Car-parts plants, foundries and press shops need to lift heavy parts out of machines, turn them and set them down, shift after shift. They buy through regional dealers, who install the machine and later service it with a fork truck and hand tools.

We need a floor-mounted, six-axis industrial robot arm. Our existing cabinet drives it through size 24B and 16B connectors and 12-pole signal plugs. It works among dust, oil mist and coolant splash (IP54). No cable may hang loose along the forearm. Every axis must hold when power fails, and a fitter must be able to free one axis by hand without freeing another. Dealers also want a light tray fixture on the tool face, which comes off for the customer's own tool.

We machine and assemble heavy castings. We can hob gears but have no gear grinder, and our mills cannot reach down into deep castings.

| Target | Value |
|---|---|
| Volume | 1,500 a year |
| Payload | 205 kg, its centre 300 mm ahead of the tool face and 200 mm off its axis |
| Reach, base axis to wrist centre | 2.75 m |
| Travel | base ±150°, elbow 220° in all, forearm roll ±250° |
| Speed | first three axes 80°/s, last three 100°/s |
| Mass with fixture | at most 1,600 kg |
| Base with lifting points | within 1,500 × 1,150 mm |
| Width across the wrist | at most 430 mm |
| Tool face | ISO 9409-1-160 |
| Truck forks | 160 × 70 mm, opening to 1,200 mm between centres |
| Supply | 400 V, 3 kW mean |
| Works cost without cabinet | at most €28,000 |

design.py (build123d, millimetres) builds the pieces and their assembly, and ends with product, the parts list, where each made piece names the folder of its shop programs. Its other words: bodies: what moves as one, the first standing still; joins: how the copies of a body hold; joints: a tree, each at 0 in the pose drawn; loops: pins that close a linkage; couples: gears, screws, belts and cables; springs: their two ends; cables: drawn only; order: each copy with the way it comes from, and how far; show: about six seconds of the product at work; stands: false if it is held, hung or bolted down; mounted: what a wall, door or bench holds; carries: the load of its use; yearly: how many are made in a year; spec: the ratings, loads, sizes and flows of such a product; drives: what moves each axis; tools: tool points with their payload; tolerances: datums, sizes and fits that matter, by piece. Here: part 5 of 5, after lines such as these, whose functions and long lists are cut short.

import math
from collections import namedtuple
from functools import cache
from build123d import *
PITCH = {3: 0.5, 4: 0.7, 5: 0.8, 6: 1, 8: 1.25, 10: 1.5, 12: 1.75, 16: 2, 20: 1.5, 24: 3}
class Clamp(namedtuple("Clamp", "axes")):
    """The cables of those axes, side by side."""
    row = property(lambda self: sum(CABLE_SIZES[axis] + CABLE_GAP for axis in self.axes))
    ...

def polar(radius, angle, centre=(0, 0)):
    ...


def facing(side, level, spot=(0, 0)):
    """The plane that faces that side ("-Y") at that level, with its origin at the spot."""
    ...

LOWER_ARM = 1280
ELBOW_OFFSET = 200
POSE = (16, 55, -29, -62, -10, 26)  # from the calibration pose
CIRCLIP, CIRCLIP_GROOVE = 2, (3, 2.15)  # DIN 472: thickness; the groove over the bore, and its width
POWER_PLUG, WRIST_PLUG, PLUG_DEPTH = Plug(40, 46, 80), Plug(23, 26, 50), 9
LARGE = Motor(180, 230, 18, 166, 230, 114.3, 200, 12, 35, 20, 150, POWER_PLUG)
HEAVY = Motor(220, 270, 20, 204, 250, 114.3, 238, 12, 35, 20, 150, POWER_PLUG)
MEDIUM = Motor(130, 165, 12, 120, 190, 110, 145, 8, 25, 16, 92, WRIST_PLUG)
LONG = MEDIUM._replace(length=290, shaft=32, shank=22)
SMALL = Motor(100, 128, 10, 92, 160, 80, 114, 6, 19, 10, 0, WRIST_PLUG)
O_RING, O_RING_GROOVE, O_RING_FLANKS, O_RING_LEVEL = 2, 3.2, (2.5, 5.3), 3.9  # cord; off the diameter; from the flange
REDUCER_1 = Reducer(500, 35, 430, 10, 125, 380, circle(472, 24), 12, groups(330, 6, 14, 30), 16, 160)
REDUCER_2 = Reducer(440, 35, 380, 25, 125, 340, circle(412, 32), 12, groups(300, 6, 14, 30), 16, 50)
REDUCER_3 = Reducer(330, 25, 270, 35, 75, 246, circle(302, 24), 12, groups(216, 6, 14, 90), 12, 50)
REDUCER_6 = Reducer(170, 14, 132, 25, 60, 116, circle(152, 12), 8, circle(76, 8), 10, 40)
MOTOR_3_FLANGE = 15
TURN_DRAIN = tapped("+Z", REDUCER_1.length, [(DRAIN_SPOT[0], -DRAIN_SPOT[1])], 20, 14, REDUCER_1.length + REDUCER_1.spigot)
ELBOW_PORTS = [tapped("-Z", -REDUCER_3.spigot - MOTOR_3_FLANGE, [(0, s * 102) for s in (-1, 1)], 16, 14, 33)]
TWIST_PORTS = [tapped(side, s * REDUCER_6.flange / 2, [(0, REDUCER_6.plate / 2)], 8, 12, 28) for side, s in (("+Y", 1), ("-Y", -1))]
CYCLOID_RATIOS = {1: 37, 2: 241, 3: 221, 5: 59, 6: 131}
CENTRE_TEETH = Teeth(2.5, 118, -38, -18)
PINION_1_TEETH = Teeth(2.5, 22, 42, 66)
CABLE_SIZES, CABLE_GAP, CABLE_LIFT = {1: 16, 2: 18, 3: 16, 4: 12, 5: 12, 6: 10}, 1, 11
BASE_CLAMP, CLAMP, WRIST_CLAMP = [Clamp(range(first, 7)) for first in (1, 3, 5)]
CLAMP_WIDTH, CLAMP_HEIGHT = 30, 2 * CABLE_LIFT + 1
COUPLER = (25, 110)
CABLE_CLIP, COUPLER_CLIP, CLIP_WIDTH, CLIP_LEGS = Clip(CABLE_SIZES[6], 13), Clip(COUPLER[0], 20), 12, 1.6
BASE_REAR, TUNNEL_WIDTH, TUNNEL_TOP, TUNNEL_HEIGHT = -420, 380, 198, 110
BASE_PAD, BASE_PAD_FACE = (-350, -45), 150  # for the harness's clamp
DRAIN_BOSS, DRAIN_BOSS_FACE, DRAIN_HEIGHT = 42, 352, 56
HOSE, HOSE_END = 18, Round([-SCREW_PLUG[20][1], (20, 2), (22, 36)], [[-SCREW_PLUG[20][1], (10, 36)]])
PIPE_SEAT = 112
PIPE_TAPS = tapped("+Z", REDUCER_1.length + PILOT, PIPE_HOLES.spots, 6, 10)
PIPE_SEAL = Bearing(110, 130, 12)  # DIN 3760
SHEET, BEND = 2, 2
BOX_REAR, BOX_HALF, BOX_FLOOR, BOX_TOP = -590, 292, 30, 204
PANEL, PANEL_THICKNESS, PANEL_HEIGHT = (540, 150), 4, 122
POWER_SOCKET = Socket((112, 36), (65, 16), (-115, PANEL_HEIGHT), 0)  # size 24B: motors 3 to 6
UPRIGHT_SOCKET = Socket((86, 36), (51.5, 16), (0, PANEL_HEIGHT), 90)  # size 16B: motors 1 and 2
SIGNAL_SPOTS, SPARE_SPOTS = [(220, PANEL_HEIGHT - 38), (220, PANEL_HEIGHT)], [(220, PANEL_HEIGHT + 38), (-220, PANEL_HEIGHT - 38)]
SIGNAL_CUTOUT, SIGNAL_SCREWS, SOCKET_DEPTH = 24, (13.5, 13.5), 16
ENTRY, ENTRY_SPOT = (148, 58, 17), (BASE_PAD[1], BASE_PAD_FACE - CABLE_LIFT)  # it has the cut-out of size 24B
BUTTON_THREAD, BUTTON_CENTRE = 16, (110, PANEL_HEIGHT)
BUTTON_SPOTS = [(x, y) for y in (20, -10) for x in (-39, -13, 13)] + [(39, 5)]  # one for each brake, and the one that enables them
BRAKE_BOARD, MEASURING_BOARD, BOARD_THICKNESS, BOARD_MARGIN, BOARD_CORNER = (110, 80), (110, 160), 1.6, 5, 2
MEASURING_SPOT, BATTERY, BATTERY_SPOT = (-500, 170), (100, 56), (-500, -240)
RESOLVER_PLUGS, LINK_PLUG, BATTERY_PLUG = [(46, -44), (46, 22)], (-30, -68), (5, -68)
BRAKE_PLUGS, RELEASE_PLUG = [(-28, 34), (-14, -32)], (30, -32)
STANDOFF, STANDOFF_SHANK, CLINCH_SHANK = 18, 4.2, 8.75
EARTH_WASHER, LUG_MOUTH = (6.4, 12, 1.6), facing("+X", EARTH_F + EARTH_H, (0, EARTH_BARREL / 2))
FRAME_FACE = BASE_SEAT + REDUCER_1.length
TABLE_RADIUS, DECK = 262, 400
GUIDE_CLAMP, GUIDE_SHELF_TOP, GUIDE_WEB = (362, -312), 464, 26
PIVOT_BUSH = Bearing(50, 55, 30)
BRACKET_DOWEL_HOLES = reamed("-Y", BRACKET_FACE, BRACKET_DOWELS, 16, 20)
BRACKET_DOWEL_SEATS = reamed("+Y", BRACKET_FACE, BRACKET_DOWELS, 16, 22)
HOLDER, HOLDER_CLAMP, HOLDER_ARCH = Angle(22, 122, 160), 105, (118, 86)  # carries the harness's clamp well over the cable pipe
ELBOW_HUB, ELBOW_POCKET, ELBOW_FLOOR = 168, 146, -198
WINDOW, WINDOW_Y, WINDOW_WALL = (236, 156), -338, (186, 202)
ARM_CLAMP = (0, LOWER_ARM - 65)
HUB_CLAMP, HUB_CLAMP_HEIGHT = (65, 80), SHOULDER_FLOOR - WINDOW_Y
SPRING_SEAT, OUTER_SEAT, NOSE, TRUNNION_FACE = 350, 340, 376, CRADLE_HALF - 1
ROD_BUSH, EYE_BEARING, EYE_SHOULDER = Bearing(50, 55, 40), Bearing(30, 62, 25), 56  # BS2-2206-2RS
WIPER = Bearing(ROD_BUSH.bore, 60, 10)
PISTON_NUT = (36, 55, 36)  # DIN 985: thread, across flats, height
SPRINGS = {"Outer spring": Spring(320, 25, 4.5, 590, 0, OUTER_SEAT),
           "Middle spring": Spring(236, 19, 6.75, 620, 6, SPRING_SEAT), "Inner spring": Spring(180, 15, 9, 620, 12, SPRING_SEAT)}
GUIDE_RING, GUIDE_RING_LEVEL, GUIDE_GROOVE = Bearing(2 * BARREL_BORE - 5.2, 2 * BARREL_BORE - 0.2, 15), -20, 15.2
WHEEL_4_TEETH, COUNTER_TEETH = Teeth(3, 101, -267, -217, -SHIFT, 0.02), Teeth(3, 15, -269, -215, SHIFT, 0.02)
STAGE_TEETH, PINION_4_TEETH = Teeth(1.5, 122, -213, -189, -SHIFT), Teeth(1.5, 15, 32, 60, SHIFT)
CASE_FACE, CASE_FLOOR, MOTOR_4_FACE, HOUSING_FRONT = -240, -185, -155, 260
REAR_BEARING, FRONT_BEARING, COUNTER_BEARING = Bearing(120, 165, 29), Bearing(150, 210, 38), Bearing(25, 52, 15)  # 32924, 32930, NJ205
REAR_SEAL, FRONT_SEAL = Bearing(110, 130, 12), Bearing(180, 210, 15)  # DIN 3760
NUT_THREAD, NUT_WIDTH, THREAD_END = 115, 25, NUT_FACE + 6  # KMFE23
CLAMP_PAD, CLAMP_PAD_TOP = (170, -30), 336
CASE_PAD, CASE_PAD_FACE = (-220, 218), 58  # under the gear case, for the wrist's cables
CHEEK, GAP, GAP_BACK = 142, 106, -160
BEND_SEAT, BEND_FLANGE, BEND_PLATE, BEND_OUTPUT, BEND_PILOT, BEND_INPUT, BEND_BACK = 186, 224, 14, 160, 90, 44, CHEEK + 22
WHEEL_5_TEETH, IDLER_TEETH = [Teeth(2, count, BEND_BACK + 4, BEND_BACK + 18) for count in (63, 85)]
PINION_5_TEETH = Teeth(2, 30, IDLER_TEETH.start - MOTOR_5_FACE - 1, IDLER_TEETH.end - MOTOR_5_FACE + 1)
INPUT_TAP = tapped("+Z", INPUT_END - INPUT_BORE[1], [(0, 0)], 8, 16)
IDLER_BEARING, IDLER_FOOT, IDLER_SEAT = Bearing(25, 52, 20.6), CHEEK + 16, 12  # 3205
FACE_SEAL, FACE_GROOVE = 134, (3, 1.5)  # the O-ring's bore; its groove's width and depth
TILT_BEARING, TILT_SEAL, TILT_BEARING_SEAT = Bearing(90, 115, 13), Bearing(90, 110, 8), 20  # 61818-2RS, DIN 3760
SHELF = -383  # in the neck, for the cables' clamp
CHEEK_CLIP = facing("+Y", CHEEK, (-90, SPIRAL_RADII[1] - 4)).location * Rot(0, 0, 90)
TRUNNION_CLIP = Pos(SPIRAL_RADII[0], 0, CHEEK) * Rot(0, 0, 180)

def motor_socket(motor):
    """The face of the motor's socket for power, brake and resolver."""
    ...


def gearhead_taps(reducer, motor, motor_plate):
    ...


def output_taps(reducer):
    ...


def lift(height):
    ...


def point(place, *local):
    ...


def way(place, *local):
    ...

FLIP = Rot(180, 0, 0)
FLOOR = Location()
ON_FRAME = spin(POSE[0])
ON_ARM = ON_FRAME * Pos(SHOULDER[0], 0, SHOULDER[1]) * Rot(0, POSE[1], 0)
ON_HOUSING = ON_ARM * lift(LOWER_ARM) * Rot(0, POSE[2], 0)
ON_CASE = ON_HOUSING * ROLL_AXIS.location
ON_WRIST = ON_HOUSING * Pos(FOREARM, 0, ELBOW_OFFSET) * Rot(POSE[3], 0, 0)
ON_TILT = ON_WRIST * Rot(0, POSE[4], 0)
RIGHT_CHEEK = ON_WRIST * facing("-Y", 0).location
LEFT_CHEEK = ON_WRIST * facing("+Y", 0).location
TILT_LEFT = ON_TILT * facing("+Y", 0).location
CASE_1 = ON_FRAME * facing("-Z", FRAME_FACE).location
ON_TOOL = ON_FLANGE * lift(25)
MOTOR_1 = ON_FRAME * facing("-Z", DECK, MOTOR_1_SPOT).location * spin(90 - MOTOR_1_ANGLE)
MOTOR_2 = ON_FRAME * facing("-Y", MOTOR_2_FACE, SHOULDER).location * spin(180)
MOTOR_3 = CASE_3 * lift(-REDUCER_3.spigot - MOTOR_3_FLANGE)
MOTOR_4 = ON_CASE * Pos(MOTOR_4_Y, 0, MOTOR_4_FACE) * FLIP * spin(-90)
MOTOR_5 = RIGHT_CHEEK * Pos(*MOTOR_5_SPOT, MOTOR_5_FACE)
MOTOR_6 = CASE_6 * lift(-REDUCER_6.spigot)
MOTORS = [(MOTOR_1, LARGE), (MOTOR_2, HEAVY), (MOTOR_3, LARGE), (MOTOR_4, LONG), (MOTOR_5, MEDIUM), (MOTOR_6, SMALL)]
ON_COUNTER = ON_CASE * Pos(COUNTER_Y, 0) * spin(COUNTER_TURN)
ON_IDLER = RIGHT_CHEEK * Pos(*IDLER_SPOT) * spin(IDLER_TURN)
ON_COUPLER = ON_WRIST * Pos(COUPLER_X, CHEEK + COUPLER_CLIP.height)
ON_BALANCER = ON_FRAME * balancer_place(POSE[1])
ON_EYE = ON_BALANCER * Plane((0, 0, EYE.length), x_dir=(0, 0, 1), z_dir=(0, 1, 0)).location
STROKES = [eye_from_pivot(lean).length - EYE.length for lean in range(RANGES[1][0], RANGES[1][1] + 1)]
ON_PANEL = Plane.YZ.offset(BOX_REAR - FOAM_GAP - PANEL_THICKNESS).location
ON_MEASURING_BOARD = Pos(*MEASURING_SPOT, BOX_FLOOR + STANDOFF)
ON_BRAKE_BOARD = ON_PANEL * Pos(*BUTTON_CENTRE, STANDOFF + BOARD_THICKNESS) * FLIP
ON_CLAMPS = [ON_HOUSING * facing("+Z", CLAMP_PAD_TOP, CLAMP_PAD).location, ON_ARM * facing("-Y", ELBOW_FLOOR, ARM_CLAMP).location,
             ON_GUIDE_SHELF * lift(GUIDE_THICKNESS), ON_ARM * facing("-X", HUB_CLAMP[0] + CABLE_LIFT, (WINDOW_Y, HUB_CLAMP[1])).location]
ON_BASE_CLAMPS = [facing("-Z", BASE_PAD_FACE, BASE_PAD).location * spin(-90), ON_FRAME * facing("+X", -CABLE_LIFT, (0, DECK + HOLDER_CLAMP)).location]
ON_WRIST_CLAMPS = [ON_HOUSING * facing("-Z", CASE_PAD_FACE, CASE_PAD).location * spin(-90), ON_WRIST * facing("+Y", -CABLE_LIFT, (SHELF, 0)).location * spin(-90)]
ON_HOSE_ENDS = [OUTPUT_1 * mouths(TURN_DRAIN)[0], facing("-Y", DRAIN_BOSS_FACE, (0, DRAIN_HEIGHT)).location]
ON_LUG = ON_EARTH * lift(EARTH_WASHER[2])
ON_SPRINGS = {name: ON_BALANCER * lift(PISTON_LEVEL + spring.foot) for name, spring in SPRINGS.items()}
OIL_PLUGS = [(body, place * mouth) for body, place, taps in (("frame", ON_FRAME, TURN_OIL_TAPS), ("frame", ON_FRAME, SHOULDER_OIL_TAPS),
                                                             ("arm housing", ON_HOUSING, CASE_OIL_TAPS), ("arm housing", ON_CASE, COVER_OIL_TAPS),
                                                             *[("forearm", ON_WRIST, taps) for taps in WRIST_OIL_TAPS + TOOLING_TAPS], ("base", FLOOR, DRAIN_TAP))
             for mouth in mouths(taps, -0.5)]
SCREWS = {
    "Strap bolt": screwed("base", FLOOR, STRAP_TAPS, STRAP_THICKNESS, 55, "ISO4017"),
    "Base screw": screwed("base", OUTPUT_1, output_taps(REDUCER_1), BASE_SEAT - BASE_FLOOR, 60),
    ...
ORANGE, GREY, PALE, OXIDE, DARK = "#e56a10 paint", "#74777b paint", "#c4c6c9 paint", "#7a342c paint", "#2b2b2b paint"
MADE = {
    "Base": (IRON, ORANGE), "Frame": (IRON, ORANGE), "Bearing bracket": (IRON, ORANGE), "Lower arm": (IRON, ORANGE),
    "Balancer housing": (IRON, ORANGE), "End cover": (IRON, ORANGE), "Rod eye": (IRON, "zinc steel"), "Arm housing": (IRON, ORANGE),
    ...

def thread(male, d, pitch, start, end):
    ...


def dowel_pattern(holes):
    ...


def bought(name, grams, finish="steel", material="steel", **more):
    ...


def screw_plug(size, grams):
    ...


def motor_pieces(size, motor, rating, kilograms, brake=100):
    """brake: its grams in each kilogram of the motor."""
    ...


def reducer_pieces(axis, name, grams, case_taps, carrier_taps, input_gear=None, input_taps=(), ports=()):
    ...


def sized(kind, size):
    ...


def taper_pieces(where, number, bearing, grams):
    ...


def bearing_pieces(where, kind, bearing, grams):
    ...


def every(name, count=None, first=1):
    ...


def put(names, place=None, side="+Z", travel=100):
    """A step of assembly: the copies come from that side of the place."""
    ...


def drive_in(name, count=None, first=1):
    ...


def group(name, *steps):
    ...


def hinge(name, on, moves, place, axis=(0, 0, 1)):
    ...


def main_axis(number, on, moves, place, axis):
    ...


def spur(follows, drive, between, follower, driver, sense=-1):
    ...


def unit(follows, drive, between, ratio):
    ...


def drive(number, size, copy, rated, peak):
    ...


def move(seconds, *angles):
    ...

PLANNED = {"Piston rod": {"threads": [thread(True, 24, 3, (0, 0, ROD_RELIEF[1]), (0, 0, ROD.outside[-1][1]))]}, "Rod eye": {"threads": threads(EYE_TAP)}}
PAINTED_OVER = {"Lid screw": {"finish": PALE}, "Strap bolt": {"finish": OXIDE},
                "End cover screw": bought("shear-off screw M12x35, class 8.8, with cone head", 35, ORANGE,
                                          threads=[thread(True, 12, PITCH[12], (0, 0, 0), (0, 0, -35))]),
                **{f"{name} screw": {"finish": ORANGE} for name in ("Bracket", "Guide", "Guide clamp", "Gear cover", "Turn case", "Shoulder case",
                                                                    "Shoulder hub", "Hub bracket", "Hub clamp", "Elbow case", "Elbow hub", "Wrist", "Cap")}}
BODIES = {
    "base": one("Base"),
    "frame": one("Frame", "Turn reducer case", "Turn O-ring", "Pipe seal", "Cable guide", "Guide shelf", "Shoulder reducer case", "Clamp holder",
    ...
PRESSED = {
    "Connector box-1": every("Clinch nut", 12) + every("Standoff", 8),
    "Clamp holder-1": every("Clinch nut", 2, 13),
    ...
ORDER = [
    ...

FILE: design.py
    group("fixture", put("Adapter plate-1"), put(every("Fixture rail", 2), ON_TOOL), drive_in("Rail screw"), put("Tray-1", ON_TOOL), drive_in("Tray screw")),
    put("@fixture", ON_TOOL), drive_in("Adapter screw"),
]

# The harness is a flat row of cables. Each stop on its way: the middle of the row, its heading, and the direction across it.
# Where it twists, it is gathered into a bundle of two rows.
X, Y, Z = (1, 0, 0), (0, 1, 0), (0, 0, 1)
BUNDLE = 9  # from the bundle's middle to each row
SOCKET_BACK = ON_PANEL.position.X + SOCKET_DEPTH
# Axis 1 twists 1.15 m of it between two clamps, by 150 degrees a metre at most.
THROUGH_BASE = [
    ("base", FLOOR, [((BASE_REAR - SHEET - ENTRY[2], *ENTRY_SPOT), X, Y), ((BASE_PAD[0] + CLAMP_WIDTH / 2, *ENTRY_SPOT), X, Y),
                     ((-130, -115, 85), (1, -0.45, -0.25), Y, BUNDLE), ((90, -170, 55), X, (0, 0.7, 0.7), BUNDLE), ((180, -85, 55), Y, Z, BUNDLE),
                     ((90, 0, 65), (-1, 0.05, 0.25), (0, 0.7, 0.7), BUNDLE), ((0, 0, 170), Z, Y, BUNDLE)]),
    ("frame", ON_FRAME, [((0, 0, DECK - 20), Z, Y, BUNDLE), *[((0, 0, DECK + HOLDER_CLAMP + s * CLAMP_WIDTH / 2), Z, Y) for s in (-1, 1)]])]
# Axis 2 bends a free loop of 0.5 m, between the clamp on the guide and the one in the hub.
TO_ELBOW = [
    ("frame", ON_FRAME, [((15, -20, 565), (0.85, 0, 1), Y), ((200, -35, 500), (0.5, -0.4, -1), Y), ((325, -205, 470), (1, -0.5, 0.3), (1, 1, 0)),
                         *[((GUIDE_CLAMP[0], GUIDE_CLAMP[1] + s * CLAMP_WIDTH / 2, GUIDE_SHELF_TOP + CABLE_LIFT), (0, -1, 0), X) for s in (1, -1)],
                         ((285, -425, 530), (-1, -0.35, 1), (1, 0.2, 0.35))]),
    ("lower arm", ON_ARM, [((35, -390, -115), (-0.6, 0.25, 1), (0.45, 1, 0.5)),
                           *[((HUB_CLAMP[0], WINDOW_Y, HUB_CLAMP[1] + s * CLAMP_WIDTH / 2), Z, Y) for s in (-1, 1)],
                           ((HUB_CLAMP[0], WINDOW_Y, WINDOW_WALL[1] + 40), Z, (0.6, 1, 0)),
                           ((0, -320, 660), Z, X), ((0, -235, 1126), (0, 0.35, 1), X),
                           *[((0, ELBOW_FLOOR - CABLE_LIFT, ARM_CLAMP[1] + s * CLAMP_WIDTH / 2), Z, X) for s in (-1, 1)],
                           ((0, -276, LOWER_ARM + 10), (0, -1, 0), X)]),
    ("arm housing", ON_HOUSING, [((125, -392, 140), (0.66, 0.1, 0.75), (0.75, 0, -0.66)), ((205, -260, 290), (0, 0.85, 0.5), X),
                                 *[((CLAMP_PAD[0], y, CLAMP_PAD_TOP + CABLE_LIFT), Y, X) for y in (-80, 10)]])]
TO_WRIST = [
    ("arm housing", ON_HOUSING, [((95, 160, 255), (-0.6, 0.35, -0.7), (1, 0.6, -0.5)), ((-70, 182, 115), (-0.85, 0.1, -0.5), (0.2, 1, -0.3)),
                                 *[((CASE_PAD[0] + s * CLAMP_WIDTH / 2, CASE_PAD[1], CASE_PAD_FACE - CABLE_LIFT), (-1, 0, 0), Y) for s in (1, -1)],
                                 ((-400, 125, 135), (-0.15, -0.75, 0.65), (-1, 0, 0)), ((-330, 0, ELBOW_OFFSET), X, (0, -1, 0.6))]),
    ("forearm", ON_WRIST, [((-820, 0, 0), X, (0, -1, 0)), ((-620, 0, 0), X, (0, -1, 1)), *[((SHELF + s * CLAMP_WIDTH / 2, 0, 0), X, Z) for s in (-1, 1)],
                           ((-330, 38, 0), Y, Z), ((-330, 124, 0), Y, Z)])]
BRANCHES = {
    1: [("frame", ON_FRAME, [((40, 84, 590), (0.75, 0.65, 0.1), Z), ((190, 170, 586), (0.2, 1, 0), Z)])],
    2: [("frame", ON_FRAME, [((-5, 45, 620), (0, 0.3, 1), X), ((25, 185, 765), (0.4, 0.85, 0.35), X)])],
    3: [("arm housing", ON_HOUSING, [((235, 160, 215), (0.2, 0.1, -1), X), ((256, 146, 70), (0, -0.1, -1), X)])],
    4: [("arm housing", ON_HOUSING, [((215, 120, 345), (0.7, 0.7, -0.1), Z), ((300, 215, 305), (0, 0.9, -0.45), X)])],
    5: [("forearm", ON_WRIST, [((-290, 164, 5), X, Z), ((-235, 164, 0), X, Z)])],
    6: [("forearm", ON_WRIST, [((-300, 158, -24), (0.85, 0, -0.5), Z), ((-184, 157, -89), X, Z)])]}
SPIRAL_LEVEL = CHEEK + CABLE_CLIP.height
TO_MOTOR_6 = [
    ("forearm", ON_WRIST * CHEEK_CLIP, [((0, y, CABLE_CLIP.height), (0, -1, 0), X) for y in (24, -CLIP_WIDTH / 2)]),
    ("forearm", LEFT_CHEEK, [((*polar(radius, angle), SPIRAL_LEVEL), (*polar(1, angle + 95), 0), Z) for radius, angle in ((94, -90), (85, 0), (75, 90))]),
    ("tilt", TILT_LEFT, [((*polar(radius, angle), SPIRAL_LEVEL), (*polar(1, angle + 95), 0), Z) for radius, angle in ((64, 190), (54, 275))]),
    ("tilt", TILT_LEFT * TRUNNION_CLIP, [((0, 0, CABLE_CLIP.height), (0, -1, 0), X)]),
    ("tilt", ON_TILT, [((-2, 171, -64), (-1, 0.3, 0.1), Z), ((-35, 173, -27), (0, -0.3, 1), X), ((-8, 137, 12), (0.5, -1, 0.1), Z),
                       ((6, 88, 6), (-0.1, -1, -0.3), Z), ((-29, 54, -2), (-1, -0.2, 0), Z), ((-75, 55, 0), (-1, -0.1, 0), Z)])]


def laid(route, offset=0, row=0):
    """The stops of the cable that lies so far from the middle of the flat row, and in that row (1 or -1) of a bundle."""
    through = []
    for body, place, stops in route:
        for middle, heading, across, *bundle in stops:
            heading = Vector(heading).normalized()
            across = heading.cross(Vector(across)).cross(heading).normalized()
            aside = across * offset / 2 + heading.cross(across) * row * bundle[0] if bundle else across * offset
            through.append([body, point(place, *(Vector(middle) + aside)), way(place, *heading)])
    return through


def end(body, place, sense):
    return [body, point(place, 0, 0, 0), way(place, 0, 0, sense)]


def plug_end(axis):
    place, motor = MOTORS[axis - 1]
    return place * motor_socket(motor).location * lift(motor.plug.length)


def hybrid_cable(axis, through):
    return {"d": CABLE_SIZES[axis], "finish": "black rubber", "through": through}


def motor_cable(axis, body, finish):
    socket, row = (UPRIGHT_SOCKET, Clamp(range(1, 3))) if axis < 3 else (POWER_SOCKET, CLAMP)
    start = socket_back(socket.spot[0] + row.offset(axis) + (24 if axis > 2 else 0), PANEL_HEIGHT)
    stops = [stop for route, clamp in ((THROUGH_BASE, BASE_CLAMP), (TO_ELBOW, CLAMP), (TO_WRIST, WRIST_CLAMP)) if axis in clamp.axes
             for stop in laid(route, clamp.offset(axis), (-1) ** axis)]
    return hybrid_cable(axis, [end("base", start, 1), *stops, *laid(BRANCHES[axis]), end(body, finish, -1)])


def box_lead(d, start, finish, *stops):
    return {"d": d, "finish": "grey plastic",
            "through": [end("base", start, 1), *[["base", list(spot), list(heading)] for spot, heading in stops], end("base", finish, -1)]}


def socket_back(y, z):
    return facing("+X", SOCKET_BACK, (y, z)).location


def measuring_plug(spot):
    return ON_MEASURING_BOARD * Pos(*spot, BOARD_THICKNESS)


def brake_plug(spot):
    return ON_BRAKE_BOARD * Pos(*spot) * FLIP


CABLES = [
    *[motor_cable(axis, body, plug_end(axis)) for axis, body in enumerate(("frame", "frame", "arm housing", "arm housing", "forearm"), 1)],
    motor_cable(6, "forearm", ON_COUPLER * FLIP * lift(COUPLER[1] / 2)),
    hybrid_cable(6, [end("forearm", ON_COUPLER * lift(COUPLER[1] / 2), 1), *laid(TO_MOTOR_6), end("tilt", plug_end(6), -1)]),
    box_lead(6, socket_back(0, PANEL_HEIGHT - 28), measuring_plug(RESOLVER_PLUGS[0]), ((-490, 70, 95), (0.5, 1, 0))),
    box_lead(8, socket_back(-155, PANEL_HEIGHT + 10), measuring_plug(RESOLVER_PLUGS[1]), ((-480, -70, 180), Y), ((-470, 110, 160), (0.1, 1, -0.4))),
    box_lead(5, socket_back(0, PANEL_HEIGHT - 18), brake_plug(BRAKE_PLUGS[0]), ((-535, 42, 96), Y)),
    box_lead(6, socket_back(-135, PANEL_HEIGHT + 10), brake_plug(BRAKE_PLUGS[1]), ((-520, -70, 170), Y), ((-520, 50, 168), Y)),
    box_lead(6, socket_back(*SIGNAL_SPOTS[0]), measuring_plug(LINK_PLUG), ((-535, 160, 88), (0, -1, 0))),
    box_lead(6, socket_back(*SIGNAL_SPOTS[1]), brake_plug(RELEASE_PLUG), ((-535, 180, 138), (0, -1, 0.4))),
    box_lead(4, facing("+Y", BATTERY_SPOT[1] + BATTERY[1] / 2 - 2.5, (BATTERY_SPOT[0], BOX_FLOOR + STANDOFF + 20)).location,
             measuring_plug(BATTERY_PLUG), ((-495, 70, 76), Y)),
    {**box_lead(5, socket_back(-160, PANEL_HEIGHT - 8), ON_LUG * LUG_MOUTH.location, ((-475, -245, 118), X)), "finish": "green-yellow plastic"},
    {**box_lead(HOSE, *[place * lift(HOSE_END.outside[-1][1]) for place in ON_HOSE_ENDS], ((0, 205, DRAIN_HEIGHT + 8), (0, 1, -0.12))), "finish": "black rubber"},
]

product = {
    "name": "Six-axis industrial robot, 205 kg, 2.75 m",
    "yearly": 1500,
    "pieces": {
        **{name: {"folder": name.lower().replace(" ", "_"), "material": material, "finish": finish, **PLANNED.get(name, {})}
           for name, (material, finish) in MADE.items()},
        **{name: {"bought": f"{s.standard} M{s.size}x{s.length}", **PAINTED_OVER.get(name, {})} for name, s in SCREWS.items()},
        **motor_pieces("Heavy", HEAVY, "35 N m at 23 A, 90 N m peak at 60 A, to 4000 rpm", 32),
        **motor_pieces("Large", LARGE, "28 N m at 19 A, 75 N m peak at 50 A, to 4000 rpm", 24),
        **motor_pieces("Long", LONG, "25 N m at 8.8 A, 60 N m peak at 21 A, to 2000 rpm", 17, brake=50),
        **motor_pieces("Medium", MEDIUM, "14 N m at 7.4 A, 42 N m peak at 22 A, to 3000 rpm", 11),
        **motor_pieces("Small", SMALL, "5.7 N m at 4.4 A, 16 N m peak at 12 A, to 4500 rpm", 6),
        **reducer_pieces("Turn", "hollow cycloidal reducer, 3900 N m, 9800 peak, 37 to 1, with centre gear and main bearings",
                         (50000, 75000, 10000), [], [output_taps(REDUCER_1), PIPE_TAPS, TURN_DRAIN], "Centre gear"),
        **reducer_pieces("Shoulder", "cycloidal reducer, 7000 N m, 17500 peak, 241 to 1, with main bearings",
                         (36000, 66000, 700), [], [output_taps(REDUCER_2)]),
        **reducer_pieces("Elbow", "cycloidal reducer, 4900 N m, 12000 peak, 221 to 1, with main bearings and motor flange",
                         (22000, 35000, 550), [gearhead_taps(REDUCER_3, LARGE, MOTOR_3_FLANGE)], [output_taps(REDUCER_3)], ports=ELBOW_PORTS),

        **reducer_pieces("Twist", "cycloidal reducer, 600 N m, 1500 peak, 131 to 1, with main bearings and motor flange",
                         (3700, 5200, 80), [gearhead_taps(REDUCER_6, SMALL, 0)], [output_taps(REDUCER_6)], ports=TWIST_PORTS),
        **reducer_pieces("Bend", "cycloidal reducer, 1300 N m, 3200 peak, 59 to 1, with hollow input shaft and main bearings",
                         (4300, 9700, 700), [], [], "Bend input shaft", [INPUT_TAP]),
        **taper_pieces("Front", 32930, FRONT_BEARING, 3900),
        **taper_pieces("Rear", 32924, REAR_BEARING, 1800),
        **bearing_pieces("Roller", "cylindrical roller bearing NJ205 C3", COUNTER_BEARING, 140),
        **bearing_pieces("Eye", "sealed spherical roller bearing BS2-2206-2RS", EYE_BEARING, 340),
        **bearing_pieces("Idler", "double-row ball bearing 3205", IDLER_BEARING, 180),
        **bearing_pieces("Tilt", "sealed ball bearing 61818-2RS", TILT_BEARING, 280),
        **{name: bought(sized("wrapped composite bush", size), grams, "tin-plated steel", "mild steel strip with sintered bronze and PTFE lining")
           for name, size, grams in (("Pivot bush", PIVOT_BUSH, 93), ("Rod bush", ROD_BUSH, 124))},
        **{name: bought(sized("rotary shaft seal", size) + ", type A, nbr", grams, "black rubber", "rubber")
           for name, size, grams in (("Pipe seal", PIPE_SEAL, 100), ("Front seal", FRONT_SEAL, 280),
                                     ("Rear seal", REAR_SEAL, 100), ("Tilt seal", TILT_SEAL, 60))},
        **{f"{name} O-ring": {"bought": f"ORING {seat - O_RING_GROOVE:g}x{O_RING}"}
           for name, seat in (("Large", LARGE.pilot), ("Medium", MEDIUM.pilot), ("Small", SMALL.pilot),
                              ("Turn", REDUCER_1.body), ("Shoulder", REDUCER_2.body), ("Pipe", PIPE_SEAT),
                              ("Bend", BEND_SEAT), ("Face", FACE_SEAL + O_RING_GROOVE))},
        "Lock nut": bought("bearing lock nut KMFE23, M115x2, with its locking screw", 1350,
                           threads=[thread(False, NUT_THREAD, 2, (0, 0, 0), (0, 0, NUT_WIDTH))]),
        "Piston nut": bought("self-locking hexagon nut DIN 985 M36x2", 400, threads=[thread(False, PISTON_NUT[0], 2, (0, 0, 0), (0, 0, PISTON_NUT[2]))]),
        "Key": bought("parallel key DIN6885 A 14 x 9 x 45, steel C45", 42),
        "Shaft key": bought("parallel key DIN6885 A 8 x 7 x 28, steel C45", 12),
        "Stage key": bought("parallel key DIN6885 A 8 x 7 x 22, steel C45", 9),
        "Hub cap": bought(f"sealing cap DIN 443, {REDUCER_2.pilot} mm", 38, ORANGE),
        "Guide ring": bought(f"guide band {GUIDE_RING.width} x 2.5, PTFE with bronze, 1055 long", 120, "brown plastic", "PTFE"),
        "Rod wiper": bought(sized("rod wiper", WIPER) + ", polyurethane in a steel case", 18, "black rubber", "rubber"),
        "Hose end": bought("swaged hose end DN10 with swivelling taper thread M20x1.5", 85, "zinc steel",
                           threads=[thread(True, 20, PITCH[20], (0, 0, 0), (0, 0, HOSE_END.outside[0]))]),
        "Cover dowel": {"bought": "ISO2338 8x20"},
        "Bracket dowel": {"bought": "ISO2338 16x40"},
        **{name: bought("diamond locating pin 8 x 23, shank p6, head g6, hardened steel", 7.1) for name in ("Clocking dowel", "Tilt dowel")},
        **{name: bought(f"bore circlip DIN 472 {bearing.outside} x {CIRCLIP}", grams, "blackened steel", "spring steel", flexible=True)
           for name, bearing, grams in (("Eye circlip", EYE_BEARING, 12), ("Idler circlip", IDLER_BEARING, 8.8))},
        "Earth washer": {"bought": "ISO7089 M6"},
        "Earth lug": bought("crimp ring terminal M6, yellow, 4-6 mm2", 1.87, "tin", "copper, tinned"),
        "Earth lug sleeve": bought("crimp ring terminal M6, yellow, 4-6 mm2", 0.19, "yellow plastic", "pvc"),
        **{name: bought(f"self-adhesive EPDM foam strip 30 x 8, {2 * clamp.row + 40} long", clamp.row / 10, "black rubber", "foam")
           for name, clamp in (("Base clamp foam", BASE_CLAMP), ("Clamp foam", CLAMP), ("Wrist clamp foam", WRIST_CLAMP))},
        **{name: bought(f"cushioned pipe clamp DIN 3016-1, {clip.d} x {CLIP_WIDTH}, for one M5 screw", grams, "zinc steel")
           for name, clip, grams in (("Cable clip", CABLE_CLIP, 6.5), ("Coupler clip", COUPLER_CLIP, 11.5))},
        "Cable entry": bought("split cable entry frame, size 24B, with six slit grommets and gasket, IP65", 130, "black plastic", "PA6"),
        "Oil plug": screw_plug(20, 21),
        "Pin plug": screw_plug(20, 21),
        "Elbow oil plug": screw_plug(ELBOW_PORTS[0].thread, 13),
        "Twist oil plug": screw_plug(TWIST_PORTS[0].thread, 2.5),
        "Clinch nut": {"bought": "CLINCH M6"},
        "Standoff": {"bought": f"STANDOFF M3x{STANDOFF}"},
        "Damper": bought("stop buffer 70 x 36 x 26, polyurethane on a steel plate", 110, "dark grey plastic"),
        **{name: bought(f"keyed hybrid motor plug M{plug.thread}, 630 V {amperes} A, with brake and resolver contacts, IP67", grams, "nickel", "zinc",
                        threads=[thread(True, plug.thread, 1, (0, 0, 0), (0, 0, -PLUG_DEPTH))])
           for name, plug, amperes, grams in (("Power plug", POWER_PLUG, 70, 380), ("Motor plug", WRIST_PLUG, 30, 90))},
        "Cable coupler": bought("keyed hybrid in-line connector pair M23, 630 V 30 A, with brake and resolver contacts", 190, "nickel", "zinc"),
        **{name: bought(f"heavy-duty panel connector, size {size}, 690 V 70 A, with earth contact and flange gasket, IP65", grams, "#8b8e90 paint", "aluminium")
           for name, size, grams in (("Power socket", "24B", 380), ("Upright socket", "16B", 300))},
        "Signal socket": bought("circular panel connector, 12 poles, 60 V 10 A, with flange gasket, IP67", 50, "nickel", "zinc"),
        "Port cap": bought("flanged blanking cap for a spare 24 mm port, with gasket", 45, "nickel", "zinc"),
        "Battery": bought("lithium battery pack 7.2 V 17 Ah, not rechargeable, with protection and thermistor, in its holder", 260, "black plastic", "ABS"),
        "Brake button": bought("sealed push button 16 mm, momentary, changeover, break before make, 24 V 3 A, IP67, with solder pins",
                               12, "stainless steel", "stainless steel 304", threads=[thread(True, BUTTON_THREAD, 1, (0, 0, 0), (0, 0, -15))]),
        "Button nut": bought("panel nut M16x1", 2.4, "nickel", "brass", threads=[thread(False, BUTTON_THREAD, 1, (0, 0, 0), (0, 0, 3))]),
    },
    "bodies": {body: members + [copy for name, s in SCREWS.items() if s.body == body
                                for copy in every(name)] + [f"Oil plug-{k + 1}" for k, plug in enumerate(OIL_PLUGS) if plug[0] == body]
               for body, members in BODIES.items()},
    "joins": [[copy, seat, "press"] for seat, members in PRESSED.items() for copy in members]
    + [[f"Fork pocket-{n}", f"Pocket strap-{n}", "weld"] for n in range(1, 5)] + [["Guide shelf-1", "Cable guide-1", "weld"]]  # MAG fillet welds
    + [[copy, "Connector box-1", "weld"] for copy in ("Box end-1", "Box end-2", "Box rim-1")]  # TIG, tight all round
    + [[copy, "Box rim-1", "weld"] for copy in every("Box end", 2)] + [[copy, "Cable coupler-1", "clamp"] for copy in every("Coupler clip", 2)]
    + [["Tube liner-1", "Roll tube-1", "snap"]] + [[copy, "Cable pipe-1", "snap"] for copy in every("Pipe liner", 2)]
    + [[copy, "Brake board-1", "solder"] for copy in every("Brake button", len(BUTTON_SPOTS))]
    + [[*pair, "glue"] for foam, clamp, places in (("Clamp foam", "Cable clamp", ON_CLAMPS), ("Base clamp foam", "Base cable clamp", ON_BASE_CLAMPS),
                                                   ("Wrist clamp foam", "Wrist cable clamp", ON_WRIST_CLAMPS))
       for pair in zip(every(foam, len(places)), every(clamp, len(places)))],
    "joints": [
        main_axis(1, "base", "frame", ON_FRAME * lift(FRAME_FACE), (0, 0, 1)),
        main_axis(2, "frame", "lower arm", ON_ARM, (0, 1, 0)),
        main_axis(3, "lower arm", "arm housing", ON_HOUSING, (0, 1, 0)),
        main_axis(4, "arm housing", "forearm", ON_CASE, (0, 0, 1)),
        main_axis(5, "forearm", "tilt", ON_WRIST, (0, 1, 0)),
        main_axis(6, "tilt", "flange", ON_TOOL, (0, 0, 1)),
        hinge("balancer swing", "frame", "balancer", ON_BALANCER, (0, 1, 0)),
        {**hinge("balancer stroke", "balancer", "balancer rod", ON_BALANCER * lift(NOSE)), "type": "slide", "range": [min(STROKES) - 1, max(STROKES) + 1]},
        hinge("centre gear", "frame", "centre gear", CASE_1),
        hinge("rotor 1", "frame", "rotor 1", MOTOR_1),
        hinge("rotor 2", "frame", "rotor 2", MOTOR_2),
        hinge("rotor 3", "arm housing", "rotor 3", MOTOR_3),
        hinge("countershaft", "arm housing", "countershaft", ON_COUNTER * lift(CASE_FLOOR)),
        hinge("rotor 4", "arm housing", "rotor 4", MOTOR_4, (0, 0, -1)),
        hinge("tilt wheel", "forearm", "tilt wheel", RIGHT_CHEEK * lift(CHEEK), (0, 0, -1)),
        hinge("idler", "forearm", "idler", ON_IDLER * lift(IDLER_FOOT), (0, 0, -1)),
        hinge("rotor 5", "forearm", "rotor 5", MOTOR_5, (0, 0, -1)),
        hinge("rotor 6", "tilt", "rotor 6", MOTOR_6),
    ],
    "loops": [{"between": ["balancer rod", "lower arm"], "at": point(ON_EYE, 0, 0, 0), "axis": way(ON_EYE, 0, 0, 1)}],
    "couples": [
        unit("centre gear", "axis 1", ("Centre gear", "Turn reducer output"), CYCLOID_RATIOS[1]),
        spur("rotor 1", "centre gear", ("Turn pinion", "Centre gear"), PINION_1_TEETH, CENTRE_TEETH),
        unit("rotor 2", "axis 2", ("Shoulder input gear", "Shoulder reducer output"), -CYCLOID_RATIOS[2]),
        unit("rotor 3", "axis 3", ("Elbow input gear", "Elbow reducer output"), CYCLOID_RATIOS[3]),
        spur("countershaft", "axis 4", ("Countershaft", "Roll wheel"), COUNTER_TEETH, WHEEL_4_TEETH),
        spur("rotor 4", "countershaft", ("Roll pinion", "Stage wheel"), PINION_4_TEETH, STAGE_TEETH),
        unit("tilt wheel", "axis 5", ("Bend input shaft", "Bend reducer output"), -CYCLOID_RATIOS[5]),
        spur("idler", "tilt wheel", ("Idler", "Tilt wheel"), IDLER_TEETH, WHEEL_5_TEETH),
        spur("rotor 5", "idler", ("Bend pinion", "Idler"), PINION_5_TEETH, IDLER_TEETH),
        unit("rotor 6", "axis 6", ("Twist input gear", "Twist reducer output"), CYCLOID_RATIOS[6]),
    ],
    "springs": [{"copy": f"{name}-1", "from": ["balancer rod", point(ON_SPRINGS[name], 0, 0, 0)],
                 "to": ["balancer", point(ON_BALANCER, 0, 0, spring.seat)]} for name, spring in SPRINGS.items()],
    # Motor torque x ratio x efficiency, or what the gearing bears if that is less; ratios 198, 241, 221, 55, 124 and 131.
    # At top speed the motors turn 3640, 3620, 3320, 1550, 2480 and 4150 rpm; the torques hold from standstill, and fall off toward those speeds.
    # At its rated torque both meshes of axis 4 have a nominal flank pressure under 900 MPa.
    # The balancer pulls with up to 25 kN, and takes up to 6.1 kN m off axis 2.
    "drives": [drive(1, "Large", 1, 3900, 9800), drive(2, "Heavy", 1, 7000, 17500), drive(3, "Large", 2, 4900, 12000),
               drive(4, "Long", 1, 1260, 2150), drive(5, "Medium", 1, 1260, 2500), drive(6, "Small", 1, 600, 1500)],
    "tools": [{"on": "Tool flange-1", "at": point(ON_TOOL, 0, 0, 0), "payload_kg": 205}],
    "carries": [{"on": ["Tool flange-1"], "newtons": 2010}],
    # Supply rails, all from the controller's cabinet, which holds the six drivers, the contactors and the stop circuit that cuts them:
    #   motors: 3 x 400 V from one driver each, through the upright socket (1, 2) and the power socket (3 to 6);
    #     rated and peak 23 and 60 A (axis 2), 19 and 50 A (1, 3), 8.8 and 21 A (4), 7.4 and 22 A (5), 4.4 and 12 A (6).
    #   brakes: 24 V, 6 A from the brake contactor, through signal socket 2 to the brake board, which gives each brake its own output;
    #     by hand, a brake opens only while its button and the enabling button are both held, and the controller watches the latter;
    #     the button first parts its brake from the contactor's rail, so that no other brake can be fed through it.
    #   logic: 24 V, 0.3 A and the RS-485 link, through signal socket 1 to the measuring board; the 7.2 V battery keeps its turn counters with 0.6 mA.
    # Cables 1 to 6 serve motors 1 to 6 with three phases and earth (6 mm2 for axis 2, 4 for 1 and 3, 1.5 for 4 and 5, 0.75 for 6),
    # and pairs for brake, thermistor and resolver. Cable 7 stays in the wrist, and leads on from the coupler at the end of cable 6.
    # They are opened behind the sockets: the thermistors leave by these, cables 8 and 9 take the resolvers to the measuring board,
    # cables 10 and 11 the brakes to the brake board. Cables 12 and 13 feed the two boards from the signal sockets, and cable 14 is the battery's.
    # Cable 15 earths the base and its box on bare metal; each motor's earth core serves the link that it is screwed to.
    # The last in the list carries no current: it is the drain hose of axis 1, in oil-proof NBR.
    "cables": CABLES,
    "order": ORDER,
    "show": [move(1.5, 16, 5, -15, 0, 40, 0), move(1.8, -110, -15, -40, 60, 70, 120), move(1.5, -155, 45, -5, 0, 50, 0),
             move(1.2, -155, 45, -5, 0, -70, -90), move(1.8, -30, -5, -25, -90, -30, 90), move(1.4, *POSE)],
    # The bracket's three dowels share the balancer's pull, so all are round, and their holes are held close in both pieces.
    "tolerances": {"Frame": dowel_pattern(BRACKET_DOWEL_HOLES), "Bearing bracket": dowel_pattern(BRACKET_DOWEL_SEATS)},
    "stands": False,
    "mounted": ["Base-1"],
    "spec": {"grams": 1380000, "volts": 400, "watts": 3000, "mates": [["Tool flange-1", "PCD 160"]]},
}
